We supply motors to builders of packing and handling machines, who bolt them to their own axes. They need a brushless servo motor with a holding brake, for axes that creep smoothly, run at 2000 rpm and stay put when the power fails. Some builders couple to a standard shaft end. Others drive a slotted hub well ahead of the mounting face. One motor must serve both.

It arrives with cables that plug into the customer's drive. The drive reads a resolver or an encoder, and a contact that opens when the winding is too hot.

The maker is a motor factory with winding, machining, grinding and assembly. It buys castings, forgings, extrusions, pressings, mouldings, sheet-metal work and coatings.

| Need | Target or limit |
|---|---|
| Volume | 2000 a year |
| Works cost | €480 at most, with cables |
| Torque | 3.8 Nm lasting at 2000 rpm (0.8 kW), 12 Nm peak |
| Supply | 210 V three-phase; 24 V for the brake |
| Brake | holds 5 Nm without power |
| Cogging | 0.1 Nm at most |
| Machine face | IEC 60072 FF115: spigot 95 j6, four M8 bolts on a 115 mm circle, put in from the motor's side |
| Shaft end | 19 k6 x 40, key 6 x 6 x 32, M6 centre thread |
| Slotted hub | takes a tang 9 wide and 5 high, its tip 175 mm ahead of the face; torque only |
| Side load | 300 N at the middle of the shaft end, bearings 20,000 h |
| Room behind the face, cables apart | 300 long, 120 wide, 125 above the axis |
| Room ahead of the face | 40 mm bore |
| Mass without cables | 10.5 kg at most |
| Surroundings | IP65, 40 °C |
| Cables | 3 m at least; six-pole MIL-C-5015 size 18 plug, 15-pole D-sub plug |

# The design

**Torque inside a 120 mm width**

3.8 Nm at 2000 rpm is 3.8 × 209 = 796 W. I have four load cases: that power without a fan at 40 °C, 12 Nm from the magnets to the tang, a held load with no power, and 300 N sideways on the shaft end.

The M8 bolts sit on a 115 circle and go in from behind, so the body must stay narrower than the flange. I settle on a body 100 across round a stator of 90. With a 52 bore and an 84 mm stack, the mean shear in the air gap is 3.8 / (2π × 0.0256² × 0.084) = 11 kPa, and 35 kPa at peak. A stack two-thirds as long needs 1.5 times the current loading and makes 2.25 times the copper heat per millimetre, with less surface to shed it. The length limit allows 84, so I take it.

For the winding I compare tooth coils in nine slots with coils spanning a full pole in eighteen. Tooth coils have shorter ends, but their winding factor is 0.866, so they need 15% more turns for the same torque and current. I have length to spare, so I choose eighteen slots, six poles and nine coils of 41 turns. The coil ends stand 27 mm high. The 680 g of copper in 0.9 mm wire gives about 1.1 Ω a phase cold, so 4.3 A makes about 85 W of heat when hot.

Eighteen slots under six poles cog badly, once every 20°. I split the rotor into two packs whose magnets stand 10° apart, so that the main ripple cancels. One sheet serves both packs: its poles stand 5° off its key tabs, and the second pack is turned over. The magnets are samarium-cobalt, dearer than neodymium but safer beside a winding whose switch opens at 140 °C. Each pulls outward with only 0.022 × 0.0235 × 209² = 23 N, so glue and a 0.3 mm glass bandage hold them. That leaves a gap of 0.7.

**A stator that must stay tight in warm aluminium**

A cast-iron housing would weigh about 3.7 kg against 1.4 in aluminium. On my 8.3 kg estimate that makes 10.6, over the limit, so the housing is aluminium. A die casting 190 long needs draft that the stator's seat must then lose by boring. An extrusion has none, brings cooling grooves and corner ribs for the screws at no extra cost, and is then sawn, bored, milled and tapped. At 2000 a year it serves the cost aim best.

Aluminium grows away from steel. The smallest shrink, 0.09 mm on 90, is gone after 0.09 / (90 × 11e-6) = 91 K, at about 110 °C. The stack is therefore also bonded with a retaining adhesive rated for 200 °C, and a dog-point screw enters it from below.

The flange, rear housing, cover, terminal box and lid are die-cast in A380. All have cored pockets or thin walls that would be costly to mill, and the dies spread over 2000 a year. Stator and rotor sheets are stamped from M400-50A, 168 of each per motor.

**Where the brake goes**

The brake is a bought permanent-magnet unit: 6 Nm, released by 24 V at 0.24 A. Its working gap is only 0.25 mm. At the rear it would be easy to reach, but the shaft is fixed axially at the front bearing. Over 175 mm and 80 K the aluminium outgrows the steel by 175 × 80 × 11e-6 = 0.15 mm, most of the gap. So the brake sits right behind the front bearing, on the steel ring that clamps that bearing. Three shims set the gap. The price is that replacing the brake means pulling the rotor.

Its leads must reach the rear past the stator. A keyed plug on the brake meets a socket with floating contacts in the housing as the flange closes, and the wires run on in a flat tube along a notch in the stack's back.

**Shaft, bearings and the far hub**

The shaft is C45, turned and ground. Its diameters rise from the 19 mm end through 22 at the seal and 25 at the bearing to a 33 collar, so bearing and brake hub pass clear over the seats ahead of theirs. Where the 19 mm end's keyway faces the dimple for a set screw, a 13 mm circle remains, and the 5 mm drilling for the end thread weakens it by only 2%: 12,000 / (0.98 × π × 13³ / 16) = 28 MPa. The fits set the diameters, not strength.

A 6005 in front is fixed; a 6202 at the rear floats against a wave spring. Their middles are 182 mm apart, so 300 N acting 39.5 ahead of the front one loads it with 300 × 221.5 / 182 = 365 N.

A single long shaft ending in the tang would shut out builders who use the standard end. I make the reach a separate extension: a keyed sleeve, a 19 mm rod and a coupling head, pressed and pinned together. A clamping hub would crowd the 40 mm bore, whereas the sleeve is 32 across with its screws below the surface, and the head 33. The weakest section is the rod's 12 mm pilot with its 4 mm cross hole, at about 12,000 / (π × 12³/16 − 4 × 12²/6) = 49 MPa before notch effects. Even without help from the press fit, the 4 mm pin there takes only 12 / 0.012 = 1000 N at each of its two shear planes.

**Feedback, leads and water**

An encoder resolves finer, but it puts electronics beside a hot motor and costs more. The cost aim decides for a frameless resolver, which needs no circuit board. It sits in the rear housing, where its stator can be turned to zero before the cover closes.

The terminal box stands on the rear housing. Above the stator it would need a window through the extrusion. Here the leads pass the rear web and rise through two slots in the roof. The power cable enters by an M20 gland and has 1.5 mm² phases: 4 m drop 0.047 Ω × 14 A = 0.7 V at peak. The feedback cable plugs into an M23 socket.

O-rings seal both end shields and a lip seal the shaft. Silicone foam, squeezed from 1.5 to 1.0 mm, seals box, lid and cover. The seven M5 screws that pass through a wall are bedded in sealant. Bare machined faces and serrated washers carry the earth through the painted parts.

**Putting it together**

The wound stack is shrunk into the housing. Core, magnets, brake hub and rear bearing go on the shaft, which is balanced with putty in the end plates. Brake body, front bearing and flange follow, and a feeler checks the gap while it can still be reached. The rotor is then guided in on a fixture, since the magnets pull. Rear housing, box, resolver and wiring come next, then the covers. The extension follows them, and comes off by two set screws.

**Check against the brief**

- Volume: about 9 a working day, which suits the chosen processes; the hours for winding and assembly aren't worked out.
- Cost: not costed; a priced list of parts and labour must show €480 or less before release. The extrusion, the die castings, the shared rotor sheet and the resolver serve it.
- Lasting torque at 40 °C: not shown; the winding's temperature rise is to be worked out, and tested on a customer's face.
- Peak torque: 12 Nm at about 14 A is an estimate, to be tested. The shaft and extension carry it: even fourfold at the cross hole, 49 MPa makes 196, under the 250 or so that C45 bears reversed.
- Supply: met; 796 / (√3 × 4.3) = 107 V between lines at 2000 rpm, about 118 with resistance, against 210; brake 24 V.
- Brake: 6 Nm rated against 5, but not shown hot. Its maker must state the least torque at running heat; below 5, a larger brake is needed. It's for holding, not for stopping a 12 Nm axis.
- Cogging: about 0.08 Nm estimated, to be tested.
- Face, shaft end and tang: met; spigot 95 j6, bolts on 115, end 19 k6 × 40 with its key and M6 thread, tang 9 × 5 with its tip at 150 + 20 + 5 = 175. A corner rib stands over each bolt's axis, so it takes M8 cap screws up to 25 long, turned with a short key.
- Side load and life: met for fatigue. With a rating near 11 kN, (11,000 / 365)³ million turns is over 200,000 h. Grease life is to be worked out at the bearings' temperature, and tested.
- Room: met; 267.4 long over the cover's screws, 105 wide, 109.5 above the axis, 33 across ahead of the face.
- Mass: met by estimate, 8.3 kg; a fuller sum of the pieces gives 9.2, still inside.
- IP65: to be tested. The seal's track runs at 2.3 m/s and isn't hardened, so it may wear first; hardening to 45 HRC must be added to the shaft.
- Cables: met, about 4 and 5 m, with both plugs; the longer carries the resolver's signals and the 140 °C contact.

The extension turns bare, and the machine must guard it.

design.py (build123d, millimetres) builds the pieces and their assembly, and ends with product, the parts list, where each made piece names the folder of its shop programs. Its other words: bodies: what moves as one, the first standing still; joins: how the copies of a body hold; joints: a tree, each at 0 in the pose drawn; cables: drawn only; order: each copy with the way it comes from, and how far; show: about six seconds of the product at work; stands: false if it is held, hung or bolted down; mounted: what a wall, door or bench holds; part_of: the larger machine; yearly: how many are made in a year; spec: the ratings, loads, sizes and flows of such a product; drives: what moves each axis; tolerances: datums, sizes and fits that matter, by piece. Part 1 of 3:

FILE: design.py
"""Brushless servo motor, 3.8 Nm at 2000 rpm, with holding brake, resolver, cables and shaft extension.

Pieces of the motor have z along the shaft to the rear, and y up; places along it are counted from the flange's face.
Pieces of the extension have z forward. Pieces of the terminal box have z up.
"""
import functools
import math

from build123d import *


# Metric screws: pitch, tap drill, clearance hole, head, key
PITCH = {3: 0.5, 4: 0.7, 5: 0.8, 6: 1, 10: 1.5, 20: 1.5}
TAP_DRILL = {3: 2.5, 4: 3.3, 5: 4.2, 6: 5, 20: 18.5}
CLEARANCE = {3: 3.4, 4: 4.5, 5: 5.5}
HEAD_D = {3: 5.5, 4: 7, 5: 8.5}
HEX_KEY = {3: 2.5, 4: 3, 5: 4, 6: 3}
DRILL_POINT = 118

# Shop sizes
LEAD_IN = 0.5
ROOT_R = 0.4
STOCK = 0.6  # on the castings' machined faces
CAST_R = 1.5
LEAD_DEPTH = 7  # of the cored holes that lead a drill
DEEP_DRAFT, DEEP_CORE_DRAFT = 0.8, 1.3
SHALLOW_DRAFT, SHALLOW_CORE_DRAFT, FLANGE_CORE_DRAFT = 1.5, 3, 2.4

# Flange, IEC 60072 FF115
FLANGE = 105
AXIS_HEIGHT = FLANGE / 2
PLATE_T, CORNER_D = 8, 140
SPIGOT_D, SPIGOT_H = 95, 3
BOLT_CIRCLE, BOLT_HOLE = 115, 9
RECESS_D, RECESS_Z = 88, 3
SEAL_BOSS_D, SEAL_BOSS_Z = 41, 0.5
COLLAR_END = 17
FLANGE_SCREW_X, FLANGE_SCREW_Y = 44.5, 29
FLANGE_SCREW_BORE, FLANGE_SCREW_SEAT = 8, 4.3
RETAINER_CIRCLE, RETAINER_ANGLE, RETAINER_SCREW_BORE = 60, 90, 9.5
RETAINER_SCREW_SEAT = 14
BOLT_ROOM_D, BOLT_SEAT, COLLAR_CORNER_R = 17, PLATE_T - 0.3, 7  # spot-faced room for an M8 screw and its ISO 7089 washer
FLANGE_WEB_Z, FLANGE_HUB_D, FLANGE_BOSS_D = 6, 54, 13
COLLAR_POCKETS = [((15.5, 45.8), (26.5, 43), 3), ((46, 15), (44, 22.5), 2.5)]  # narrow end, wide end, its radius
COLLAR_POCKET_R, COLLAR_POCKET_Z = 1.7, 5.5
FLANGE_RIBS, FLANGE_RIB_T, FLANGE_RIB_Z = 6, 3.5, 15
SEAL_D, SEAL_W, SEAL_Z, SEAL_STOP_D, SEAL_PRESS = 32, 7, 1, 29, 0.2  # DIN 3760 22 x 32 x 7

# Housing
FRAME, HOUSING_L = 100, 190
SIDE_BAND, TOP_BAND = 67, 68
SIDE_GROOVES = [(12.5, 17.5, 3), (20, 25, 4)]  # from, to, depth
TOP_GROOVES = [(27.5, 32, 4)]
RIB_R = 0.6
TIE_CIRCLE, LOBE_R = 105, 6
RELIEF_L = 28
EXTRUDED_BORE = 88
REGISTER_D, REGISTER_L, REGISTER_ID, REGISTER_LEAD_IN = 91, 6.5, 86, 0.8  # a transition fit, H6/j6, centres each end shield on the stator
SPIGOT_J6, STATOR_SEAT_M7, FRONT_SEAT_J6, REAR_SEAT_G6 = (-0.009, 0.013), (-0.035, 0), (-0.006, 0.01), (0.009, 0.025)  # ISO 286 limits
ORING_ID, ORING_CORD, ORING_ROOT_D, ORING_GROOVE_W, ORING_LAND = 88, 1.5, 88.7, 2.15, 2
DOWEL_D, DOWEL_L, DOWEL_SINK, DOWEL_HOLE_D, DOWEL_HOLE, DOWEL_SOCKET_D, DOWEL_SOCKET = 3, 10, 7, 2.98, 8.5, 3.3, 3.5
FRONT_DOWEL, REAR_DOWEL = (39, -29), (22, -46)
FLANGE_THREAD, TIE_THREAD, TIE_STRETCH = 14.5, 21, 7  # the tie screws' threads begin so deep, for length to stretch
FLANGE_END, HOUSING_END = COLLAR_END + REGISTER_L, COLLAR_END + HOUSING_L
PLATE_W, PLATE_L, PLATE_R, PLATE_Z, PLATE_SHEET = 52, 55, 1, 23, 0.3  # rating plate

# Rear housing and cover
REAR_L, REAR_BEVEL = 53, 11.5
REAR_WALL, REAR_ROOF, REAR_WEB_FRONT, REAR_WEB = 4.5, 6, 1, 5
TIE_SEAT_D, TIE_SEAT, WASHER_T = 10.5, REAR_WEB - 0.5, 1  # spot faces and washers of the M5 screws
REAR_HUB_D, REAR_HUB_L, REAR_BORE, SPRING_ROOM = 43, 13, 24, 2
RESOLVER_RING_D, RESOLVER_RING_ID, RESOLVER_SEAT_Z, RESOLVER_SEAT_L = 58, 49, 10, 3.5
CLAMP_CIRCLE, CLAMP_ANGLE, CLAMP_BOSS_D, CLAMP_THREAD = 61.5, 30, 7.5, 7.5
WINDOW_W, WINDOW_H, WINDOW_Y = 26, 8, 35.5  # lead window in the web
COVER_W, COVER_T, COVER_LIP, COVER_LIP_D = 101, 3, 2, 77
COVER_SCREW_X, COVER_SCREW_Y, COVER_BOSS_D, COVER_PAD_D, COVER_THREAD = 47, 23, 10, 5.6, 8.5
REAR_END = HOUSING_END + REAR_L

# Gaskets of closed-cell foam. Pads round the screws set their gap and take the screws' force.
GASKET_T, GASKET_GAP, PAD_PLAY = 1.5, 1, 0.4
SERRATED = {3: (3.2, 6, 0.4), 4: (4.3, 8, 0.5)}  # DIN 6798 A washers, which carry the earth to box, lid and cover: bore, outside, thickness

# Terminal box and lid, about the middle of the box's underside
BOX_W, BOX_L, BOX_H, BOX_R = 89, 86, 48, 1.5
BOX_Y, BOX_Z = 217.5, 105
BOX_WALL, ENTRY_WALL, BOX_FLOOR = 4, 6, 3.5
FOOT_W, FOOT_L, FOOT_Y = 68, 50, 16
FOOT_H = BOX_Z - AXIS_HEIGHT - FRAME / 2 - GASKET_GAP
BOX_SCREW_X, BOX_SCREW_PITCH, BOX_PAD_D = 24, 32, 9
BOX_SEAT_D, BOX_SEAT = 10, BOX_FLOOR - 0.5  # spot faces under the box's screws
SLOT_AT, SLOT_L, SLOT_W = (0, 9), 28, 10  # way of the motor's leads
SIGNAL_SLOT_AT, SIGNAL_SLOT_L = (11, 23), 18  # way of the resolver's and the thermal switch's leads, wide enough for their plugs
LEAD_WAYS = [(SLOT_AT, SLOT_L), (SIGNAL_SLOT_AT, SIGNAL_SLOT_L)]
GROMMET_GRIP, GROMMET_WALL, GROMMET_LIP = 13, 1, 0.8
ENTRY_THREAD, ENTRY_X, ENTRY_Z, ENTRY_FACE_Y = 20, 19, 24, -42
GLAND_FACE_D, SOCKET_FACE_D, GLAND_TURN = 36, 30, 8
BLANK_Y, BLANK_FACE_X, BLANK_D, BLANK_H, BLANK_TURN = -20, -43.7, 25, 5.5, 40
LID_W, LID_L, LID_H = 91, 88, 8
LID_TOP, LID_PAD_D = 3, 7
LID_SCREW_X, LID_SCREW_Y, LID_SCREW_BORE, LID_SCREW_SINK = 38.5, 37, 9, 4.5
LID_BOSS_D, LID_THREAD, BOSS_CORE_D, BOSS_CORE_H = 12, 9.5, 7.4, 33
BLOCK_AT, BLOCK_POLES, BLOCK_PITCH, BLOCK_EARS = (-8, -9), 5, 7, 45  # terminal block
BLOCK_L, BLOCK_H, BLOCK_EAR_T, BLOCK_ENTRY_Z = 14, 13, 3, 6
EARTH_AT, POST_D, POST_Z, POST_THREAD = (-30, 17), 8, 12, 7.5
MATE_Y, RESOLVER_MATE_Z, THERMAL_MATE_Z = 2, 18, 33  # mouths of the inner sockets, on the right wall
PIN_PITCH, MATE_T, MATE_L, MATE_WALL, MATE_PLAY, MATE_BACK, MATE_GRIP = 2, 4.5, 7, 1.1, 0.1, 6, 3  # inner plugs and sockets

# Stator, six poles in eighteen slots. Its seat is bored to M7, so that the shrink fit lies between 0.09 and 0.125.
STATOR_D, STATOR_BORE, SHRINK = 90, 52, 0.09
SHEET_T, SHEETS, STACK_Z = 0.5, 168, 91
STACK_L = SHEET_T * SHEETS
STACK_END = STACK_Z + STACK_L
SLOTS, TOOTH_W, SLOT_MOUTH, SLOT_CORNER = 18, 4.4, 2.2, 1.5
TIP_R, NECK_R, SLOT_BOTTOM_R = 27, 28, 38
NOTCH_ANGLES, NOTCH_W, NOTCH_DEPTH = (-30, 30, 90, 150, 210), 5, 3  # for the weld seams and the brake's leads
POCKET_SHEETS, POCKET_TURN = range(SHEETS // 2 - 6, SHEETS // 2 + 6), 60  # turned on by one notch, they make a pocket for the stator screw
STATOR_SCREW_Z, STATOR_SCREW_L, DOG_D, DOG_L = STACK_Z + STACK_L / 2, 8, 3.5, 2.5
LINER_T, LINER_CUFF, WEDGE_END = 0.25, 2, 31.5  # the wedge's legs lap the liner by 5
COIL_R, HEAD_R, HEAD_START, TIER_H, TOP_TIER_H, COIL_CORNER = 28.6, 43, 2.5, 9.5, 5.2, 1  # coil ends of 47 mm2, two thirds filled with wire
HEAD_H = HEAD_START + 2 * (TIER_H + LINER_T) + TOP_TIER_H
RISER_ARC, PAPER_ARC, PAPER_LAP = 9.6, 16, 2  # degrees of a coil where it leaves its slot, and of the paper over it
LACING_T, LACING_ARC, LACING_AT = 0.2, 3, {"U": 30, "W": 70}  # tape that ties phase V to each of the others
CUFF_H, CHANNEL_W, CHANNEL_R = 25, 6.6, 38.3  # the cuff is closed, and folded in to a channel for the brake's leads
SWITCH_D, SWITCH_H, SWITCH_PAD_D, SWITCH_PAD_T = 9, 3.5, 15, 0.5
POLES = 6
PHASE_START = {"U": -20, "V": 20, "W": 60}
COIL_SPAN, COIL_PITCH = 360 / POLES, 720 / POLES

# Rotor: two packs of one sheet, the second turned over, so that their magnets stand half a slot apart
PACKS, MAGNET_T, MAGNET_L, MAGNET_ARC = 2, 3, 41.8, 53  # the arc cancels the cogging that the two packs leave
CORE_D, CORE_BORE, CORE_PRESS, GLUE_GAP = 44, 25, 0.05, 0.05
CORE_BORE_LIMITS = (-0.03, 0.03)  # the die holds these, so that every pack is tight on the shaft
TAB_W, TAB_H, TAB_PLAY = 6, 1.8, 0.1  # two tabs and two keyways, opposite each other for balance
MAGNET_RIB_W, MAGNET_RIB_H = 2.4, 1  # ribs that space the magnets
CORE_HOLE_CIRCLE, CORE_HOLE_D = 35, 4  # under the poles, against inertia
BANDAGE_T, BANDAGE_LAP = 0.3, 6
END_PLATE_T, END_PLATE_PRESS = 8, 0.06
BALANCE_CIRCLE, BALANCE_HOLES, BALANCE_D = 39, 12, 6  # with putty they correct up to 34 g mm in each end plate
MAGNET_D = CORE_D + 2 * MAGNET_T
PACK_L, PACK_SHEETS = STACK_L / PACKS, SHEETS // PACKS
SKEW = 360 / SLOTS / PACKS

# Bearings: bore, outside, width, inner ring's shoulder
FRONT_BEARING, FRONT_BEARING_Z = (25, 47, 12, 32), 13.5  # 6005
REAR_BEARING = (15, 35, 11, 21.4)  # 6202
FRONT_BEARING_END, REAR_BEARING_Z = FRONT_BEARING_Z + FRONT_BEARING[2], HOUSING_END - REAR_BEARING[2]
JOURNAL_FIT, FLOAT_PLAY, BEARING_RELIEF_D, BEARING_RELIEF_Z = 0.01, 0.02, 42, 9.5
CIRCLIP_T, CIRCLIP_GROOVE_D, CIRCLIP_GROOVE_W = 1.2, 23.9, 1.3  # DIN 471 25 x 1.2
SHIM_D, SHIM_T = 35, 0.3  # DIN 988, chosen from 0.1 to 0.5 to take up the play behind the circlip
CIRCLIP_Z = FRONT_BEARING_Z - SHIM_T - CIRCLIP_T
RETAINER_D, RETAINER_T, RETAINER_GAP = 78, 5.5, 0.2  # it bears on the outer ring, not on the flange
RETAINER_Z = FLANGE_END + RETAINER_GAP
RETAINER_RECESS = FRONT_BEARING_END - RETAINER_Z

BRAKE_D, BRAKE_BORE, BRAKE_CORE_D, BRAKE_POT_ID, BRAKE_L = 62, 30, 37, 55, 23
BRAKE_FLANGE_T, BRAKE_MAGNET_T, BRAKE_BACK_T, BRAKE_CIRCLE, BRAKE_PILOT_L = 3, 3, 3, 70, 2.8
BRAKE_GAP, ARMATURE_T, LEAF_T = 0.25, 4, 0.4
BRAKE_SHIM = (4.1, 8, 0.5)  # DIN 988 under the magnet body, chosen from 0.1 to 0.9 in steps of 0.05 to set the gap
HUB_D, HUB_L, HUB_BORE, HUB_PRESS, HUB_FLANGE_D, HUB_FLANGE_T = 40, 16, 29, 0.04, 60, 3
RIVET_CIRCLE, RIVET_D, RIVET_HEAD = 50, 3, 5.5
BRAKE_Z = RETAINER_Z + RETAINER_T + BRAKE_SHIM[2]
ARMATURE_Z = BRAKE_Z + BRAKE_L + BRAKE_GAP
HUB_Z = ARMATURE_Z + ARMATURE_T + LEAF_T
HUB_END = HUB_Z + HUB_L

# The brake's plug meets its socket in the housing as the flange closes; from there the leads lie in a tube along the stator's notch
BRAKE_MATE_Z, BRAKE_MATE_R, BRAKE_MATE_W, BRAKE_SOCKET_W, BRAKE_SOCKET_L = 46.5, 33.5, 10, 12, 13.5
NOSE_W, NOSE_H, NOSE_L, NOSE_R, NOSE_PLAY = 6, 5, 5.5, 38.5, 1  # the socket's contacts float by the play, and follow the plug
TUBE_W, TUBE_H, TUBE_END = 3.9, 1.9, STACK_END + 10
TUBE_Z, TUBE_R = BRAKE_MATE_Z + BRAKE_SOCKET_L, STATOR_D / 2 - NOTCH_DEPTH + TUBE_H / 2 + 0.02

# Resolver, size 21
RESOLVER_D, RESOLVER_L, RESOLVER_ROTOR_D, RESOLVER_BORE, RESOLVER_GAP = 52.4, 26, 31, 12, 0.3
CLAMP_D, CLAMP_T, CLAMP_HEEL, SERVO_FLANGE_T, SERVO_GROOVE_D = 12.5, 2, 0.5, 4, 48.5
RESOLVER_Z = HOUSING_END + RESOLVER_SEAT_Z

# Shaft; its end is DIN 748 19 k6 x 40 up to a square shoulder, with a DIN 6885 key and a DIN 332 D M6 centre
SHAFT_END_D, SHAFT_END_L, KEY_ANGLE = 19, 40, 65
SHAFT_K6, REAR_JOURNAL_K6 = (0.002, 0.015), (0.001, 0.012)  # ISO 286 limits of the end and the front journal, and of the rear one
KEY_W, KEY_SINK, KEY_L, KEY_Z = 6, 3.5, 32, -20
END_THREAD, END_THREAD_L, END_BORE_D, END_BORE_L, END_CENTRE_D = 6, 16, 6.4, 5, 9.6
TRACK_D, JOURNAL_Z = 22, 9  # the seal's track, plunge-ground; bearing, circlip and brake pass clear over it
SHOULDER_D, COLLAR_D, NECK_D, PRESS_LEAD = 28.5, 33, 20, 2  # shoulder and neck are the bearings' abutments to DIN 5418
HUB_KEY_L, HUB_KEYWAY = 14, 2.8
RESOLVER_KEY_W, RESOLVER_KEY_L, RESOLVER_KEY_SINK, RESOLVER_KEYWAY = 4, 10, 2.5, 1.8
TAIL_THREAD, TAIL_L, TAIL_RELIEF_D, TAIL_RELIEF_W = 10, 18.5, 7.7, 3
CENTRE_D = 4
HUB_KEY_Z, RESOLVER_KEY_Z = HUB_Z + HUB_L / 2, RESOLVER_Z + RESOLVER_KEY_L
CORE_SEAT_Z, CORE_END = STACK_Z - END_PLATE_T, STACK_END + END_PLATE_T
TAIL_Z = RESOLVER_Z + RESOLVER_L - TAIL_RELIEF_W
SHAFT_TAIL = TAIL_Z + TAIL_L

# Extension, counted forward from the flange's face
SLEEVE_D, SLEEVE_L, SLEEVE_Z, SLEEVE_BEVEL = 32, 65, 7, 1.5
SLEEVE_PIN_D, SLEEVE_PIN_Z = 6, 57.5
SET_SCREW_Z, CONE_SCREW_ANGLE, SET_SCREW_ANGLE = 22, 180, 270  # degrees from the key
DIMPLE_D, CONE_SCREW_L, CONE_TIP_D = 5, 8, 1.5  # the cone point sits in a dimple of the shaft
ROD_Z, ROD_PRESS = SHAFT_END_L, 0.03  # the rod is pressed into sleeve and head, and butts on the shaft's end
PILOT_D = 12
PILOT_END = 165
COUPLING_D, COUPLING_L, COUPLING_Z, TANG_W, TANG_H, TANG_ANGLE = 33, 20, 150, 9, 5, 174
COUPLING_PIN_D, COUPLING_PIN_Z = 4, 157
PIN_REAM = 0.3  # the pins' holes are drilled so much under size, and reamed through both pieces after pressing

# Cables, each coiled in one bundle
POWER_D, POWER_TURNS, POWER_BUNDLE_R = 12, 5, 12.5
SIGNAL_D, SIGNAL_TURNS, SIGNAL_BUNDLE_R = 9, 8, 12.5
TIE_W, TIE_T = 3.6, 1.2
POWER_COIL = ((224, -58), 113, 59, 8)  # centre, radius, height, rise of the far side
SIGNAL_COIL = ((219, -63), 113, SIGNAL_BUNDLE_R + SIGNAL_D / 2 + TIE_T, 0)
POWER_TIES, SIGNAL_TIES = (100, -60), (60, -100)
GLAND_L, SOCKET_BASE, PLUG_L = 23, 4, 56
POWER_PLUG_AT, POWER_PLUG_WAY, POWER_PLUG_L, BUSH_L = (221, -48, 45), (0.72, -0.69, 0), 64, 34
SIGNAL_PLUG_AT, SIGNAL_PLUG_L, SIGNAL_PLUG_H = (178, -112), 42, 16

BOTTOM = (Align.CENTER, Align.CENTER, Align.MIN)
TOP = (Align.CENTER, Align.CENTER, Align.MAX)


def slope(degrees):
    return math.tan(math.radians(degrees))


def polar(radius, degrees):
    return radius * math.cos(math.radians(degrees)), radius * math.sin(math.radians(degrees))


def ring_of(diameter, count, start=0):
    return [polar(diameter / 2, start + k * 360 / count) for k in range(count)]


def four(x, y, middle_y=0):
    return [(x, middle_y + y), (-x, middle_y + y), (-x, middle_y - y), (x, middle_y - y)]


def all_round(quadrant):
    """A whole outline from its first quadrant."""
    half = quadrant + [(-x, y, *r) for x, y, *r in reversed(quadrant)]
    return half + [(x, -y, *r) for x, y, *r in reversed(half)]


def outline(*corners, on=Plane.XY):
    """A closed sketch. A corner's third number rounds it; a negative one chamfers it."""
    with BuildSketch(on) as sketch:
        Polygon(*[corner[:2] for corner in corners], align=None)
        for x, y, size in (corner for corner in corners if len(corner) == 3):
            vertex = sketch.vertices().sort_by_distance((x, y, 0))[0]
            if size > 0:
                fillet(vertex, size)
            else:
                chamfer(vertex, -size)
    return sketch.sketch


def section(*corners):
    """Half of a round piece's section, in (radius, z)."""
    return outline(*corners, on=Plane.XZ)


def ring_section(outside, inside, start, end, edge=0):
    return section(*[(d / 2, z, -edge) if edge else (d / 2, z) for d, z in ((inside, start), (outside, start), (outside, end), (inside, end))])


def drill_depth(d, thread_l):
    return thread_l + 3 * PITCH[d]


@functools.cache
def blind_hole(d, depth, tip_d=None):
    """A drilled hole down from z = 0; with tip_d, a thread of diameter d over its tap drill."""
    r = (tip_d or d) / 2
    floor = drill_depth(d, depth) if tip_d else depth
    step = [(d / 2, -depth), (r, -depth)] if tip_d else []
    with BuildPart() as hole:
        revolve(section((0, 0), (d / 2, 0), *step, (r, -floor), (0, -floor - r / slope(DRILL_POINT / 2))), Axis.Z)
    return hole.part


def tapped_hole(d, depth):
    return blind_hole(d, depth, TAP_DRILL[d])


def cast_post(d, height, draft=SHALLOW_CORE_DRAFT):
    """A drafted post on z = 0, with a fillet at its root."""
    root = d / 2 + height * slope(draft)
    with BuildPart() as post:
        revolve(section((0, -1), (root + 1.2, -1), (root + 1.2, 0), (root, 0, 0.8), (d / 2, height), (0, height)), Axis.Z)
    return post.part


def core_pin(d, depth):
    """A cored hole from z = 0 up, with the draft that its depth needs."""
    tip = d / 2 - depth * slope(10 / math.sqrt(depth))
    with BuildPart() as pin:
        revolve(section((0, 0), (d / 2, 0), (tip, depth, 0.8), (0, depth)), Axis.Z)
    return pin.part


def gasket_pad(d, stock=0):
    """A drafted pad that hangs from z = 0 through a gasket's gap."""
    with BuildPart() as pad:
        Cone(d / 2 - (GASKET_GAP + stock) * slope(5), d / 2, GASKET_GAP + stock, align=TOP)
    return pad.part


def lead_ways(grow=0, on=Plane.XY):
    """The two slots that lead from the rear housing into the terminal box."""
    with BuildSketch(on) as slots:
        for at, length in LEAD_WAYS:
            with Locations(at):
                SlotOverall(length + grow, SLOT_W + grow)
    return slots.sketch


def facing_back(z):
    """The face at z that looks toward -z."""
    return Plane((0, 0, z), x_dir=(1, 0, 0), z_dir=(0, 0, -1))


def across(z, degrees):
    """A plane whose normal crosses the axis at z."""
    return Plane((0, 0, z), x_dir=(0, 0, 1), z_dir=(*polar(1, degrees), 0))


def seen_from_front(points):
    return [(x, -y) for x, y in points]


FLANGE_SCREWS = four(FLANGE_SCREW_X, FLANGE_SCREW_Y)
BOLT_HOLES = ring_of(BOLT_CIRCLE, 4, 45)
RETAINER_SCREWS = ring_of(RETAINER_CIRCLE, 3, RETAINER_ANGLE)
BRAKE_SCREWS = ring_of(BRAKE_CIRCLE, 3, RETAINER_ANGLE + 60)
TIE_SCREWS = ring_of(TIE_CIRCLE, 4, 45)
CLAMP_SCREWS = ring_of(CLAMP_CIRCLE, 3, CLAMP_ANGLE)
COVER_SCREWS = four(COVER_SCREW_X, COVER_SCREW_Y)
BOX_SCREWS = four(BOX_SCREW_X, BOX_SCREW_PITCH / 2, FOOT_Y)
LID_SCREWS = four(LID_SCREW_X, LID_SCREW_Y)
BLOCK_SCREWS = [(BLOCK_AT[0] + side * BLOCK_EARS / 2, BLOCK_AT[1]) for side in (-1, 1)]
POLE_X = [(k - (BLOCK_POLES - 1) / 2) * BLOCK_PITCH for k in range(BLOCK_POLES)]


def on_roof(x, y):
    """A place under the terminal box, in the rear housing's coordinates."""
    return -x, FRAME / 2, BOX_Y + y - HOUSING_END


def register_spigot(face, way):
    """The spigot that centres an end shield in the housing, from its root to its tip, with the O-ring's groove."""
    r, root = REGISTER_D / 2, ORING_ROOT_D / 2
    near, far = face + way * ORING_LAND, face + way * (ORING_LAND + ORING_GROOVE_W)
    return [(r, face, ROOT_R), (r, near), (root, near), (root, far), (r, far), (r, face + way * REGISTER_L, -LEAD_IN)]


# ---------------------------------------------------------------- flange

SWING_R = CORNER_D / 2 + 2
FLANGE_FRONT = [(SEAL_BOSS_D / 2 + 1.5, -SPIGOT_H), (SPIGOT_D / 2, -SPIGOT_H, -LEAD_IN), (SPIGOT_D / 2, 0, ROOT_R), (SWING_R, 0)]
FLANGE_SEAL_SEAT = [(SEAL_BOSS_D / 2 + 1.5, SEAL_BOSS_Z), (SEAL_D / 2, SEAL_BOSS_Z, -LEAD_IN), (SEAL_D / 2, SEAL_Z + SEAL_W, ROOT_R), (SEAL_STOP_D / 2, SEAL_Z + SEAL_W)]
FLANGE_BEARING_SEAT = [(FRONT_BEARING[1] / 2, FLANGE_END, -LEAD_IN), (FRONT_BEARING[1] / 2, FRONT_BEARING_Z, ROOT_R), (BEARING_RELIEF_D / 2, FRONT_BEARING_Z),
                       (BEARING_RELIEF_D / 2, BEARING_RELIEF_Z, ROOT_R), (SEAL_STOP_D / 2, BEARING_RELIEF_Z)]


def collar_core(narrow, wide, wide_r, top):
    """The core of a pear-shaped pocket in the collar."""
    way = (wide - narrow).normalized()
    lean = math.degrees(math.asin((wide_r - COLLAR_POCKET_R) / (wide - narrow).length))
    left, right = way.rotate(Axis.Z, 90 + lean), way.rotate(Axis.Z, -90 - lean)
    with BuildPart() as core:
        with BuildSketch(Plane.XY.offset(top)):
            with BuildLine():
                Line(narrow + right * COLLAR_POCKET_R, wide + right * wide_r)
                ThreePointArc(*[wide + side * wide_r for side in (right, way, left)])
                Line(wide + left * wide_r, narrow + left * COLLAR_POCKET_R)
                ThreePointArc(*[narrow + side * COLLAR_POCKET_R for side in (left, -way, right)])
            make_face()
        extrude(amount=COLLAR_POCKET_Z - top, taper=SHALLOW_CORE_DRAFT)
        fillet(core.edges().group_by(Axis.Z)[0], 0.6)
    return core.part


@functools.cache
def flange_casting():
    """The die casting, parted at the back of the plate."""
    face, tip, back = -STOCK, -SPIGOT_H - STOCK, FLANGE_END + STOCK
    lean = slope(SHALLOW_CORE_DRAFT)
    room_lean = slope(FLANGE_CORE_DRAFT) * (back - FLANGE_WEB_Z)
    with BuildPart() as casting:
        with BuildSketch(Plane.XY.offset(PLATE_T)) as plate:
            Rectangle(FLANGE, FLANGE)
            Circle(CORNER_D / 2, mode=Mode.INTERSECT)
            fillet(plate.vertices(), 2)
        extrude(amount=face - PLATE_T, taper=SHALLOW_DRAFT)
        with BuildSketch(Plane.XY.offset(PLATE_T)):
            add(outline(*all_round([(FRAME / 2, SIDE_BAND / 2, CAST_R), (TOP_BAND / 2, SIDE_BAND / 2, COLLAR_CORNER_R), (TOP_BAND / 2, FRAME / 2, CAST_R)])))
            with Locations(*BOLT_HOLES):
                Circle(BOLT_ROOM_D / 2 - STOCK, mode=Mode.SUBTRACT)
        extrude(amount=COLLAR_END + STOCK - PLATE_T, taper=SHALLOW_DRAFT)
        fillet(casting.faces().filter_by(Plane.XY).sort_by(Axis.Z)[1].inner_wires()[0].edges(), 0.5)
        # the two spigots
        front, rear, joint = SPIGOT_D / 2 + STOCK, REGISTER_D / 2 + STOCK, COLLAR_END + STOCK
        revolve(section((0, 0), (0, tip), (front, tip), (front + 0.2, face, 0.8), (front + 1.5, face), (front + 1.5, 0)), Axis.Z)
        revolve(section((0, COLLAR_END), (rear + 1, COLLAR_END), (rear + 1, joint), (rear + 0.2, joint, 0.5), (rear, back), (0, back)), Axis.Z)
        # recess round the seal's boss
        revolve(section((0, tip), (RECESS_D / 2, tip), (RECESS_D / 2 - lean * (RECESS_Z - tip), RECESS_Z, 0.8), (SEAL_BOSS_D / 2 + 0.4, RECESS_Z, 1),
                        (SEAL_BOSS_D / 2, SEAL_BOSS_Z - STOCK), (0, SEAL_BOSS_Z - STOCK)), Axis.Z, mode=Mode.SUBTRACT)
        # room round the bearing's hub, with ribs and screw bosses
        revolve(section((FLANGE_HUB_D / 2, back), (FLANGE_HUB_D / 2 + room_lean, FLANGE_WEB_Z, CAST_R),
                        (REGISTER_ID / 2 - room_lean, FLANGE_WEB_Z, 0.8), (REGISTER_ID / 2, back)), Axis.Z, mode=Mode.SUBTRACT)
        with BuildSketch(Plane.XY.offset(FLANGE_WEB_Z)):
            with PolarLocations((FLANGE_HUB_D + REGISTER_ID) / 4, FLANGE_RIBS, RETAINER_ANGLE):
                Rectangle((REGISTER_ID - FLANGE_HUB_D) / 2 + 2, FLANGE_RIB_T)
        extrude(amount=FLANGE_RIB_Z - FLANGE_WEB_Z, taper=SHALLOW_CORE_DRAFT)
        with Locations(*[(x, y, FLANGE_WEB_Z) for x, y in RETAINER_SCREWS]):
            add(cast_post(FLANGE_BOSS_D - 2 * room_lean, back - FLANGE_WEB_Z))
        # pockets and screw holes that core the collar
        for narrow, wide, wide_r in COLLAR_POCKETS:
            for ends in zip(four(*narrow), four(*wide)):
                add(collar_core(*map(Vector, ends), wide_r, joint + 0.5), mode=Mode.SUBTRACT)
        with Locations(facing_back(joint)):
            with Locations(*FLANGE_SCREWS):
                add(core_pin(CLEARANCE[4] - 0.2, joint - FLANGE_SCREW_SEAT), mode=Mode.SUBTRACT)
            with Locations(*four(*FRONT_DOWEL)):
                add(core_pin(DOWEL_D, joint - PLATE_T + 0.5), mode=Mode.SUBTRACT)
        with Locations(facing_back(back)):
            with Locations(*seen_from_front(RETAINER_SCREWS)):
                add(core_pin(CLEARANCE[5] - 0.2, back - RETAINER_SCREW_SEAT - 2), mode=Mode.SUBTRACT)
        # cored seats and screw pockets
        seal, bearing, waist = SEAL_D / 2 - STOCK, FRONT_BEARING[1] / 2 - STOCK, SEAL_STOP_D / 2 - STOCK
        revolve(section((0, face), (seal, face), (seal - 0.5, SEAL_Z + SEAL_W - STOCK, 0.5), (waist, SEAL_Z + SEAL_W - STOCK), (waist - 0.2, BEARING_RELIEF_Z + STOCK),
                        (BEARING_RELIEF_D / 2 - STOCK, BEARING_RELIEF_Z + STOCK, 0.8), (BEARING_RELIEF_D / 2 - 0.2, FRONT_BEARING_Z + STOCK),
                        (bearing - 0.6, FRONT_BEARING_Z + STOCK, 0.8), (bearing, back), (0, back)), Axis.Z, mode=Mode.SUBTRACT)
        with Locations(*[(x, y, RECESS_Z) for x, y in RETAINER_SCREWS]):
            mouth, depth = RETAINER_SCREW_BORE / 2 - 0.2, RETAINER_SCREW_SEAT - STOCK - RECESS_Z
            Cone(mouth, mouth - lean * depth, depth, align=BOTTOM, mode=Mode.SUBTRACT)
    return casting.part


def make_flange():
    with BuildPart() as flange:
        add(flange_casting())
        revolve(section(*FLANGE_FRONT, (SWING_R, COLLAR_END), *register_spigot(COLLAR_END, 1), *FLANGE_BEARING_SEAT, *reversed(FLANGE_SEAL_SEAT)),
                Axis.Z, mode=Mode.INTERSECT)
        with Locations(*BOLT_HOLES):
            Hole(BOLT_HOLE / 2)
            with Locations((0, 0, BOLT_SEAT)):
                Cylinder(BOLT_ROOM_D / 2, COLLAR_END, align=BOTTOM, mode=Mode.SUBTRACT)
        with Locations(facing_back(0)):
            with Locations(*seen_from_front(RETAINER_SCREWS)):
                CounterBoreHole(CLEARANCE[5] / 2, RETAINER_SCREW_BORE / 2, RETAINER_SCREW_SEAT)
            with Locations(*FLANGE_SCREWS):
                CounterBoreHole(CLEARANCE[4] / 2, FLANGE_SCREW_BORE / 2, FLANGE_SCREW_SEAT)
        with Locations((*FRONT_DOWEL, COLLAR_END)):
            add(blind_hole(DOWEL_SOCKET_D, DOWEL_SOCKET), mode=Mode.SUBTRACT)
    return flange.part


# ---------------------------------------------------------------- housing

def housing_profile():
    """The extruded outline: ribbed sides and top, and a round rib in each corner."""
    half, (lobe, _) = FRAME / 2, TIE_SCREWS[0]
    side = [corner for a, b, depth in SIDE_GROOVES for corner in ((half, a), (half - depth, a), (half - depth, b), (half, b))]
    top = [corner for a, b, depth in TOP_GROOVES for corner in ((b, half), (b, half - depth), (a, half - depth), (a, half))]
    corners = side + [(half, SIDE_BAND / 2), (TOP_BAND / 2, SIDE_BAND / 2), (TOP_BAND / 2, half)] + top
    with BuildSketch() as profile:
        Polygon(*all_round(corners), align=None)
        with Locations(*TIE_SCREWS):
            Circle(LOBE_R)
        fillet([v for v in profile.vertices() if min(abs(abs(v.X) - lobe), abs(abs(v.Y) - lobe)) > 1e-3], RIB_R)
        Circle(EXTRUDED_BORE / 2, mode=Mode.SUBTRACT)
    return profile.sketch


STACK_SEAT = STACK_Z - COLLAR_END
REGISTER_DEPTH = REGISTER_L + 1
HOUSING_FRONT_BORE = [(REGISTER_D / 2, 0, -REGISTER_LEAD_IN), (REGISTER_D / 2, REGISTER_DEPTH, ROOT_R), (EXTRUDED_BORE / 2 - 1, REGISTER_DEPTH)]
HOUSING_REAR_BORE = [(REGISTER_D / 2, HOUSING_L, -REGISTER_LEAD_IN), (REGISTER_D / 2, HOUSING_L - REGISTER_DEPTH), (STATOR_D / 2, HOUSING_L - REGISTER_DEPTH - 2),
                     (STATOR_D / 2, STACK_SEAT), (EXTRUDED_BORE / 2 - 1, STACK_SEAT)]


def make_housing():
    with BuildPart() as housing:
        extrude(housing_profile(), HOUSING_L)
        # registers and the stator's seat
        revolve(section((REGISTER_D / 2 + 1, -1), (REGISTER_D / 2 + 1, 0), *HOUSING_FRONT_BORE, *reversed(HOUSING_REAR_BORE), (REGISTER_D / 2 + 1, HOUSING_L),
                        (REGISTER_D / 2 + 1, HOUSING_L + 1), (0, HOUSING_L + 1), (0, -1)), Axis.Z, mode=Mode.SUBTRACT)
        # room for the mounting bolts
        with Locations(*BOLT_HOLES):
            Cylinder(BOLT_ROOM_D / 2, RELIEF_L, align=BOTTOM, mode=Mode.SUBTRACT)
        # screw and dowel holes in both ends
        with Locations(facing_back(0)):
            with Locations(*FLANGE_SCREWS):
                add(tapped_hole(4, FLANGE_THREAD), mode=Mode.SUBTRACT)
            with Locations(*seen_from_front([FRONT_DOWEL])):
                add(blind_hole(DOWEL_HOLE_D, DOWEL_HOLE), mode=Mode.SUBTRACT)
        with Locations((0, 0, HOUSING_L)):
            with Locations(*TIE_SCREWS):
                add(tapped_hole(5, TIE_THREAD), mode=Mode.SUBTRACT)
                add(blind_hole(CLEARANCE[5], TIE_STRETCH), mode=Mode.SUBTRACT)
            with Locations(REAR_DOWEL):
                add(blind_hole(DOWEL_HOLE_D, DOWEL_HOLE), mode=Mode.SUBTRACT)
        # M5 in the underside for the stator screw
        with Locations(across(STATOR_SCREW_Z - COLLAR_END, 270)):
            Cylinder(5 / 2, FRAME, align=BOTTOM, mode=Mode.SUBTRACT)
    return housing.part


def make_rating_plate():
    with BuildPart() as plate:
        with BuildSketch():
            RectangleRounded(PLATE_W, PLATE_L, PLATE_R)
        extrude(amount=PLATE_SHEET)
    return plate.part


# ---------------------------------------------------------------- rear housing and cover

REAR_HALF = FRAME / 2 + REAR_L * slope(DEEP_DRAFT)
REAR_SEAT_D = REAR_BEARING[1] + FLOAT_PLAY
RESOLVER_RING_Z = RESOLVER_SEAT_Z + RESOLVER_SEAT_L
REAR_BEARING_SEAT = [(REAR_SEAT_D / 2, -REAR_HUB_L, -LEAD_IN), (REAR_SEAT_D / 2, SPRING_ROOM, ROOT_R), (REAR_BORE / 2, SPRING_ROOM)]
RESOLVER_SEAT = [((CLAMP_CIRCLE + CLAMP_BOSS_D) / 2 + 1.5, RESOLVER_RING_Z), (RESOLVER_D / 2 + 0.01, RESOLVER_RING_Z, -0.3), (RESOLVER_D / 2 + 0.01, RESOLVER_SEAT_Z, ROOT_R),
                 (RESOLVER_RING_ID / 2 - 1, RESOLVER_SEAT_Z)]


def octagon(half, bevel, radius, roof=0):
    corners = all_round([(half, half - bevel, radius), (half - bevel, half, radius)])
    return [(x - math.copysign(roof, x), y + roof, r) if y == half else (x, y, r) for x, y, r in corners]


def rear_room(z=0):
    """The mouth of the resolver's room, between the bosses of the cover's screws."""
    side, crest, boss = REAR_HALF - REAR_WALL, COVER_SCREW_X - COVER_BOSS_D / 2, COVER_BOSS_D / 2
    bevel = REAR_HALF - REAR_BEVEL - 1.5
    corners = all_round([(side, COVER_SCREW_Y - boss - 2, 2.4), (crest, COVER_SCREW_Y - 2, 2.5), (crest, COVER_SCREW_Y + 2, 2.5), (side, COVER_SCREW_Y + boss + 2, 2.4),
                         (side, bevel, 3), (bevel, side, 3)])
    roof = FRAME / 2 - REAR_ROOF
    return outline(*[(x + math.copysign(side - roof, x), roof, r) if y == side else (x, y, r) for x, y, r in corners], on=Plane.XY.offset(z))


@functools.cache
def rear_casting():
    """The die casting, parted at its open end; z = 0 meets the housing."""
    face, tip, hub, ring = -STOCK, -REGISTER_L - STOCK, -REAR_HUB_L - STOCK, RESOLVER_RING_Z + STOCK
    lean = slope(SHALLOW_CORE_DRAFT)
    ring_lean = lean * (ring - REAR_WEB)
    with BuildPart() as casting:
        extrude(outline(*octagon(REAR_HALF, REAR_BEVEL + 0.4, CAST_R, STOCK / 2), on=Plane.XY.offset(REAR_L)), face - REAR_L, taper=DEEP_DRAFT)
        # all that follows is inside
        extrude(rear_room(REAR_L), REAR_WEB - REAR_L, taper=DEEP_CORE_DRAFT, mode=Mode.SUBTRACT)
        fillet(casting.faces().filter_by(Plane.XY).sort_by(Axis.Z)[1].edges(), 1)
        spigot = REGISTER_D / 2 + STOCK
        revolve(section((0, 0), (0, hub), (spigot, hub), (spigot, tip), (spigot + 0.2, face, 0.5), (spigot + 1.5, face), (spigot + 1.5, 0)), Axis.Z)
        revolve(section((REAR_HUB_D / 2, hub), (REAR_HUB_D / 2 + lean * REAR_HUB_L, REAR_WEB_FRONT, CAST_R), (REGISTER_ID / 2 - lean * REGISTER_L, REAR_WEB_FRONT, CAST_R),
                        (REGISTER_ID / 2, tip), (spigot + 1, tip), (spigot + 1, hub)), Axis.Z, mode=Mode.SUBTRACT)
        inner, outer = RESOLVER_RING_ID / 2, RESOLVER_RING_D / 2
        revolve(section((inner - 2, REAR_WEB - 1), (inner - 2, REAR_WEB), (inner - ring_lean, REAR_WEB, 1), (inner, RESOLVER_SEAT_Z + STOCK),
                        (RESOLVER_D / 2 - STOCK - 0.2, RESOLVER_SEAT_Z + STOCK, 0.5), (RESOLVER_D / 2 - STOCK, ring), (outer, ring), (outer + ring_lean, REAR_WEB, 1),
                        (outer + 2, REAR_WEB), (outer + 2, REAR_WEB - 1)), Axis.Z)
        with Locations(*[(x, y, REAR_WEB) for x, y in CLAMP_SCREWS]):
            add(cast_post(CLAMP_BOSS_D, ring - REAR_WEB))
        bearing, waist = REAR_BEARING[1] / 2 - STOCK, REAR_BORE / 2 - STOCK
        revolve(section((0, hub), (bearing, hub), (bearing - 0.7, SPRING_ROOM - STOCK, 1), (waist, SPRING_ROOM - STOCK), (waist - 0.2, REAR_WEB), (0, REAR_WEB)),
                Axis.Z, mode=Mode.SUBTRACT)
        with BuildSketch(Plane.XY.offset(REAR_WEB + 1)):
            with Locations((0, WINDOW_Y)):
                SlotOverall(WINDOW_W, WINDOW_H)
        extrude(amount=REAR_WEB_FRONT - REAR_WEB - 1, taper=SHALLOW_CORE_DRAFT, mode=Mode.SUBTRACT)
    return casting.part


def make_rear_housing():
    roof = Plane((0, FRAME / 2, 0), x_dir=(-1, 0, 0), z_dir=(0, 1, 0))
    with BuildPart() as rear:
        add(rear_casting())
        # turned: joint face, spigot, bearing seat and resolver seat
        spigot_back = (REGISTER_ID / 2 - 2, -REGISTER_L)
        revolve(section((SWING_R, 0), *register_spigot(0, -1), spigot_back, (spigot_back[0], -REAR_HUB_L), *REAR_BEARING_SEAT, (REAR_BORE / 2, REAR_WEB + 1),
                        (RESOLVER_SEAT[-1][0], REAR_WEB + 1), *reversed(RESOLVER_SEAT), (RESOLVER_SEAT[0][0], REAR_L + 1), (SWING_R, REAR_L + 1)), Axis.Z, mode=Mode.INTERSECT)
        split(bisect_by=roof, keep=Keep.BOTTOM)
        # holes
        with Locations(*[(x, y, TIE_SEAT) for x, y in TIE_SCREWS]):
            Hole(CLEARANCE[5] / 2, REAR_WEB + 1)
            Cylinder(TIE_SEAT_D / 2, REAR_L, align=BOTTOM, mode=Mode.SUBTRACT)
        with Locations(facing_back(0)):
            with Locations(*seen_from_front([REAR_DOWEL])):
                add(blind_hole(DOWEL_SOCKET_D, DOWEL_SOCKET), mode=Mode.SUBTRACT)
        with Locations(*[(x, y, RESOLVER_RING_Z) for x, y in CLAMP_SCREWS]):
            add(tapped_hole(3, CLAMP_THREAD), mode=Mode.SUBTRACT)
        with Locations(*[(x, y, REAR_L) for x, y in COVER_SCREWS]):
            add(tapped_hole(3, COVER_THREAD), mode=Mode.SUBTRACT)
        with BuildSketch(roof):
            with Locations((0, BOX_Y - HOUSING_END)):
                add(lead_ways())
                with Locations(*BOX_SCREWS):
                    Circle(4 / 2)
        extrude(amount=-REAR_ROOF - 3, mode=Mode.SUBTRACT)
    return rear.part


def make_cover_gasket():
    with BuildPart() as gasket:
        with BuildSketch():
            add(outline(*octagon(COVER_W / 2, REAR_BEVEL + 0.3, 3)))
            add(offset(rear_room(), -1.2, mode=Mode.PRIVATE), mode=Mode.SUBTRACT)
            with Locations(*four(COVER_SCREW_X + COVER_PAD_D, COVER_SCREW_Y)):
                SlotCenterToCenter(2 * COVER_PAD_D, COVER_PAD_D + PAD_PLAY, mode=Mode.SUBTRACT)
        extrude(amount=GASKET_T)
    return gasket.part


def make_rear_cover():
    lip = COVER_LIP_D / 2
    with BuildPart() as cover:
        extrude(outline(*octagon(COVER_W / 2, REAR_BEVEL + 0.3, 3)), COVER_T, taper=SHALLOW_CORE_DRAFT)
        fillet(cover.edges().group_by(Axis.Z)[-1], 0.8)
        revolve(section((lip + 1.5, 1), (lip + 1.5, 0), (lip, 0, 0.8), (lip - 0.3, -COVER_LIP, 0.5), (lip - 2.2, -COVER_LIP, 0.5), (lip - 2.5, 0, 0.8),
                        (lip - 4, 0), (lip - 4, 1)), Axis.Z)
        with Locations(*COVER_SCREWS):
            add(gasket_pad(COVER_PAD_D))
            with Locations((0, 0, COVER_T)):
                Cone(CLEARANCE[3] / 2, CLEARANCE[3] / 2 + 0.25, COVER_T + GASKET_GAP, align=TOP, mode=Mode.SUBTRACT)
    return cover.part


# ---------------------------------------------------------------- terminal box

def box_room(z=0, inset=0, far_wall=ENTRY_WALL):
    """The mouth of the box, between the bosses of the lid's screws. The two walls with entries are the near ones."""
    with BuildSketch(Plane.XY.offset(z)) as room:
        with Locations(((ENTRY_WALL - far_wall) / 2, (ENTRY_WALL - far_wall) / 2)):
            Rectangle(BOX_W - ENTRY_WALL - far_wall, BOX_L - ENTRY_WALL - far_wall)
        with Locations(*LID_SCREWS):
            Circle(LID_BOSS_D / 2 + inset, mode=Mode.SUBTRACT)
        fillet(room.vertices(), 2.5)
    return room.sketch


@functools.cache
def box_casting():
    """The die casting, parted at its rim."""
    with BuildPart() as casting:
        with BuildSketch(Plane.XY.offset(BOX_H)):
            RectangleRounded(BOX_W, BOX_L, BOX_R)
        extrude(amount=-BOX_H, taper=DEEP_DRAFT)
        # foot, room, posts and lead ways
        with BuildSketch():
            with Locations((0, FOOT_Y)):
                RectangleRounded(FOOT_W, FOOT_L, 4)
        extrude(amount=-FOOT_H, taper=10)
        with Locations(*[(x, y, -FOOT_H) for x, y in BOX_SCREWS]):
            add(gasket_pad(BOX_PAD_D, STOCK))
        extrude(box_room(BOX_H, far_wall=BOX_WALL), BOX_FLOOR - BOX_H, taper=DEEP_CORE_DRAFT, mode=Mode.SUBTRACT)
        fillet(casting.faces().filter_by(Plane.XY).sort_by(Axis.Z)[-2].edges(), 1)
        with Locations(*[(x, y, BOX_FLOOR) for x, y in BLOCK_SCREWS]):
            add(cast_post(POST_D, POST_Z - BOX_FLOOR))
        with Locations((*EARTH_AT, BOX_FLOOR)):
            add(cast_post(POST_D, POST_Z + STOCK - BOX_FLOOR))
        with Locations(*LID_SCREWS):
            add(core_pin(BOSS_CORE_D, BOSS_CORE_H), mode=Mode.SUBTRACT)
        with Locations(facing_back(BOX_H)):
            with Locations(*LID_SCREWS):
                add(core_pin(TAP_DRILL[4] - 0.1, LEAD_DEPTH), mode=Mode.SUBTRACT)
        for slot in lead_ways(1, Plane.XY.offset(BOX_FLOOR)).faces():
            extrude(slot, -BOX_FLOOR - FOOT_H, taper=5, mode=Mode.SUBTRACT)
    return casting.part


GLAND_FACE = Plane((-ENTRY_X, ENTRY_FACE_Y, ENTRY_Z), x_dir=(1, 0, 0), z_dir=(0, -1, 0))
SOCKET_FACE = Plane((ENTRY_X, ENTRY_FACE_Y, ENTRY_Z), x_dir=(1, 0, 0), z_dir=(0, -1, 0))
BLANK_FACE = Plane((BLANK_FACE_X, BLANK_Y, ENTRY_Z), x_dir=(0, -1, 0), z_dir=(-1, 0, 0))
ENTRIES = [(GLAND_FACE, GLAND_FACE_D), (SOCKET_FACE, SOCKET_FACE_D), (BLANK_FACE, BLANK_D + 1)]

def make_terminal_box():
    with BuildPart() as box:
        add(box_casting())
        # three spot-faced entries, M20 x 1.5 to EN 60423
        for face, spot_d in ENTRIES:
            with Locations(face):
                Cylinder(spot_d / 2, 3, align=BOTTOM, mode=Mode.SUBTRACT)
                Cylinder(ENTRY_THREAD / 2, ENTRY_WALL + 1.5, align=TOP, mode=Mode.SUBTRACT)
        # bare faces for the earth: the foot's pads, the seats of their screws and the earth post
        split(bisect_by=Plane.XY.offset(-FOOT_H - GASKET_GAP), keep=Keep.TOP)
        with Locations(*[(x, y, BOX_SEAT) for x, y in BOX_SCREWS], (*EARTH_AT, POST_Z)):
            Cylinder(BOX_SEAT_D / 2, 2, align=BOTTOM, mode=Mode.SUBTRACT)
        # screw holes
        with Locations(*[(x, y, BOX_H) for x, y in LID_SCREWS]):
            add(tapped_hole(4, LID_THREAD), mode=Mode.SUBTRACT)
        with Locations(*[(x, y, POST_Z) for x, y in BLOCK_SCREWS]):
            add(tapped_hole(3, POST_THREAD), mode=Mode.SUBTRACT)
        with Locations((*EARTH_AT, POST_Z)):
            add(tapped_hole(4, POST_THREAD), mode=Mode.SUBTRACT)
        with Locations(*BOX_SCREWS):
            Hole(CLEARANCE[4] / 2)
    return box.part


def make_box_gasket():
    with BuildPart() as gasket:
        with BuildSketch():
            with Locations((0, FOOT_Y)):
                RectangleRounded(FOOT_W - 1, FOOT_L - 1, 3.5)
            add(lead_ways(), mode=Mode.SUBTRACT)
            with Locations(*BOX_SCREWS):
                Circle((BOX_PAD_D + PAD_PLAY) / 2, mode=Mode.SUBTRACT)
        extrude(amount=GASKET_T)
    return gasket.part


def make_lid_gasket():
    with BuildPart() as gasket:
        with BuildSketch():
            RectangleRounded(BOX_W, BOX_L, BOX_R)
            add(box_room(inset=1), mode=Mode.SUBTRACT)
            with Locations(*LID_SCREWS):
                Circle((LID_PAD_D + PAD_PLAY) / 2, mode=Mode.SUBTRACT)
        extrude(amount=GASKET_T)
    return gasket.part


def make_lid():
    seat = LID_H - LID_SCREW_SINK
    with BuildPart() as lid:
        with BuildSketch():
            RectangleRounded(LID_W, LID_L, BOX_R + 0.5)
        extrude(amount=LID_H, taper=SHALLOW_DRAFT + 0.5)
        fillet(lid.edges().group_by(Axis.Z)[-1], 0.8)
        extrude(box_room(inset=1), LID_H - LID_TOP, taper=5, mode=Mode.SUBTRACT)
        fillet(lid.faces().filter_by(Plane.XY).sort_by(Axis.Z)[-2].edges(), 1)
        with Locations(*LID_SCREWS):
            add(gasket_pad(LID_PAD_D))
            with Locations((0, 0, seat)):
                Cone(CLEARANCE[4] / 2, CLEARANCE[4] / 2 + 0.25, seat + GASKET_GAP, align=TOP, mode=Mode.SUBTRACT)
                Cone(LID_SCREW_BORE / 2 - 0.4, LID_SCREW_BORE / 2, LID_SCREW_SINK, align=BOTTOM, mode=Mode.SUBTRACT)
    return lid.part


# ---------------------------------------------------------------- stator

def slot_half_width(r):
    return r * slope(180 / SLOTS) - TOOTH_W / 2 / math.cos(math.pi / SLOTS)


def mirrored(half):
    return half + [(x, -y, *r) for x, y, *r in reversed(half)]


SLOT = mirrored([(STATOR_BORE / 2 - 1, SLOT_MOUTH / 2, 0.3), (TIP_R, SLOT_MOUTH / 2, 0.3), (NECK_R, slot_half_width(NECK_R), 0.3),
                 (SLOT_BOTTOM_R, slot_half_width(SLOT_BOTTOM_R), SLOT_CORNER)])
NOTCH = mirrored([(STATOR_D / 2 + 1, NOTCH_W / 2 + 0.5), (STATOR_D / 2 - NOTCH_DEPTH, NOTCH_W / 2 - 0.5, 0.8)])


def make_stator_lamination():
    with BuildPart() as lamination:
        with BuildSketch():
            Circle((STATOR_D + SHRINK) / 2)
            Circle(STATOR_BORE / 2, mode=Mode.SUBTRACT)
            with PolarLocations(0, SLOTS):
                add(outline(*SLOT), mode=Mode.SUBTRACT)
            with Locations(*[Rotation(0, 0, angle) for angle in NOTCH_ANGLES]):
                add(outline(*NOTCH), mode=Mode.SUBTRACT)
        extrude(amount=SHEET_T)
    return lamination.part


def slot_room(inset):
    """The slot behind its mouth, so much inside its walls."""
    neck, bottom = NECK_R + 0.6 * inset, SLOT_BOTTOM_R - inset
    return outline(*mirrored([(TIP_R + inset, SLOT_MOUTH / 2 - 0.3 * inset), (neck, slot_half_width(neck) - inset, 0.3),
                              (bottom, slot_half_width(bottom) - inset, SLOT_CORNER - inset)]))


def make_slot_liner():  # it covers the tooth tips up to the slot's mouth
    with BuildPart() as liner:
        with BuildSketch(Plane.XY.offset(-LINER_CUFF)):
            add(slot_room(0.02))
            add(slot_room(LINER_T), mode=Mode.SUBTRACT)
            Rectangle(NECK_R, SLOT_MOUTH + 0.4, align=(Align.MIN, Align.CENTER), mode=Mode.SUBTRACT)
        extrude(amount=STACK_L + 2 * LINER_CUFF)
    return liner.part


def make_slot_wedge():  # a U that closes the slot inside the liner
    with BuildPart() as wedge:
        with BuildSketch(Plane.XY.offset(-LINER_CUFF)):
            add(slot_room(LINER_T))
            add(slot_room(2 * LINER_T), mode=Mode.SUBTRACT)
            Rectangle(WEDGE_END, SLOT_BOTTOM_R, align=(Align.MIN, Align.CENTER), mode=Mode.INTERSECT)
        extrude(amount=STACK_L + 2 * LINER_CUFF)
    return wedge.part


SLOT_BACK = SLOT_BOTTOM_R - LINER_T
COIL_SIDE = mirrored([(r, slot_half_width(r) - papers * LINER_T - 0.02, *corner) for r, papers, *corner in
                      ((COIL_R - 0.2, 2), (WEDGE_END + 0.05, 2), (WEDGE_END + 0.05, 1), (SLOT_BACK - 0.02, 1, SLOT_CORNER - LINER_T))])


def tier(phase):
    """Where a phase's coil ends lie: two tiers over the yoke, and the third over the slots. Radii, then heights."""
    low = HEAD_START + "UVW".index(phase) * (TIER_H + LINER_T)
    return (COIL_R, SLOT_BACK, low, low + TOP_TIER_H) if phase == "W" else (SLOT_BOTTOM_R, HEAD_R, low, low + TIER_H)


def chain(phase):
    """The slots of a phase in the order of its wire, from the star point to the line. Like ends of the phases lie 120 electrical degrees apart."""
    return [(PHASE_START[phase] + k * COIL_PITCH + side) % 360 for k in (1, 2, 3) for side in (0, COIL_SPAN)]


def make_winding(phase):
    inner, outer, low, high = tier(phase)
    if phase == "W":
        rise = [(COIL_R, HEAD_START), (SLOT_BACK, HEAD_START), (SLOT_BACK, low + COIL_CORNER), (COIL_R, low + COIL_CORNER)]
    else:
        riser = [(SLOT_BACK, HEAD_START), (SLOT_BACK, low)] if low > HEAD_START else []
        rise = [(COIL_R, HEAD_START), *riser, (inner + COIL_CORNER, low), (inner + COIL_CORNER, high), (COIL_R, high, 6)]
    with BuildPart() as coil_end:
        arc = [(r, z, COIL_CORNER) for r, z in ((inner, low), (outer, low), (outer, high), (inner, high))]
        revolve(section(*arc).rotate(Axis.Z, -RISER_ARC / 2), Axis.Z, COIL_SPAN + RISER_ARC)
        for angle in (0, COIL_SPAN):
            revolve(section(*rise).rotate(Axis.Z, angle - RISER_ARC / 2), Axis.Z, RISER_ARC)
    with BuildPart() as coil:
        for angle in (0, COIL_SPAN):
            extrude(outline(*COIL_SIDE).rotate(Axis.Z, angle), STACK_L / 2 + HEAD_START, both=True)
        rear_end = coil_end.part.moved(Location((0, 0, STACK_L / 2)))
        add([rear_end, rear_end.mirror(Plane.XY)])
    with BuildPart() as winding:
        with Locations((0, 0, STACK_L / 2)):
            with PolarLocations(0, POLES // 2, PHASE_START[phase]):
                add(coil.part)
        # the sleeved wire from coil to coil
        for angle in chain(phase)[1:-1:2]:
            with BuildSketch(Plane.XZ.rotated((0, 0, angle))):
                with Locations((outer - 1.5, STACK_L + (low + high) / 2)):
                    Circle(0.8)
            revolve(axis=Axis.Z, revolution_arc=COIL_PITCH - COIL_SPAN)
    return winding.part


def make_phase_paper(phase, front=False):  # it lies on a coil end of U or V
    _, _, low, high = tier(phase)
    skirt_end, end = COIL_SPAN - RISER_ARC / 2, COIL_SPAN + PAPER_ARC / 2
    if phase == "U":
        leaves = [(SLOT_BACK, SLOT_BOTTOM_R, LINER_CUFF, high, RISER_ARC / 2, skirt_end), (SLOT_BACK, HEAD_R, high, high + LINER_T, RISER_ARC / 2, end)]
    else:
        start = (COIL_SPAN - RISER_ARC) / 2 + 3
        leaves = [(SLOT_BACK, SLOT_BOTTOM_R, low, high, start, skirt_end), (SLOT_BACK, SLOT_BOTTOM_R, high, high + LINER_T + PAPER_LAP, start, end),
                  (COIL_R, SLOT_BACK, high, high + LINER_T, end - PAPER_ARC, end)]
    with BuildPart() as paper:
        for inner, outer, bottom, top, first, last in leaves:
            revolve(ring_section(2 * outer, 2 * inner, bottom, top).rotate(Axis.Z, first), Axis.Z, last - first)
        if front:
            mirror(about=Plane.XY, mode=Mode.REPLACE)
    return paper.part


def make_lacing(phase):  # a tie round the coil ends of V and of U or W
    _, _, low, high = tier("V")
    if phase == "U":
        bundle = [(SLOT_BACK, LINER_CUFF), (HEAD_R, LINER_CUFF), (HEAD_R, high), (SLOT_BACK, high)]
    else:
        bundle = [(SLOT_BACK, low), (HEAD_R, low), (HEAD_R, high), (SLOT_BACK, HEAD_H), (COIL_R, HEAD_H), (COIL_R, high + LINER_T)]
    with BuildPart() as lacing:
        with BuildSketch(Plane.XZ.rotated((0, 0, -LACING_ARC / 2))):
            inside = Polygon(*bundle, align=None)
            offset(amount=LACING_T)
            add(inside, mode=Mode.SUBTRACT)
        revolve(axis=Axis.Z, revolution_arc=LACING_ARC)
    return lacing.part


def cuff_outline(out):
    with BuildSketch() as ring:
        Circle(HEAD_R + LACING_T + out)
        with Locations((0, CHANNEL_R + out)):
            Rectangle(CHANNEL_W - 2 * out, HEAD_R, align=(Align.CENTER, Align.MIN), mode=Mode.SUBTRACT)
    return ring.sketch


def make_coil_cuff():  # between the coil ends and the housing
    with BuildPart() as cuff:
        with BuildSketch():
            add(cuff_outline(LINER_T))
            add(cuff_outline(0), mode=Mode.SUBTRACT)
        extrude(amount=CUFF_H)
    return cuff.part


def make_lead_tube():
    with BuildPart() as tube:
        with BuildSketch():
            SlotOverall(TUBE_W, TUBE_H)
            SlotOverall(TUBE_W - 2 * LINER_T, TUBE_H - 2 * LINER_T, mode=Mode.SUBTRACT)
        extrude(amount=TUBE_END - TUBE_Z)
    return tube.part


def make_switch_pad():
    with BuildPart() as pad:
        Cylinder(SWITCH_PAD_D / 2, SWITCH_PAD_T, align=BOTTOM)
    return pad.part


def make_thermal_switch():
    with BuildPart() as switch:
        Cylinder(SWITCH_D / 2, SWITCH_H, align=BOTTOM)
        fillet(switch.edges().sort_by(Axis.Z)[-1], 0.4)
    return switch.part


def make_star_point():
    with BuildPart() as splice:
        with BuildSketch(Plane.YZ):
            with Locations((0, 1.75)):
                SlotOverall(6, 3.5)
        extrude(amount=5, both=True)
    return splice.part
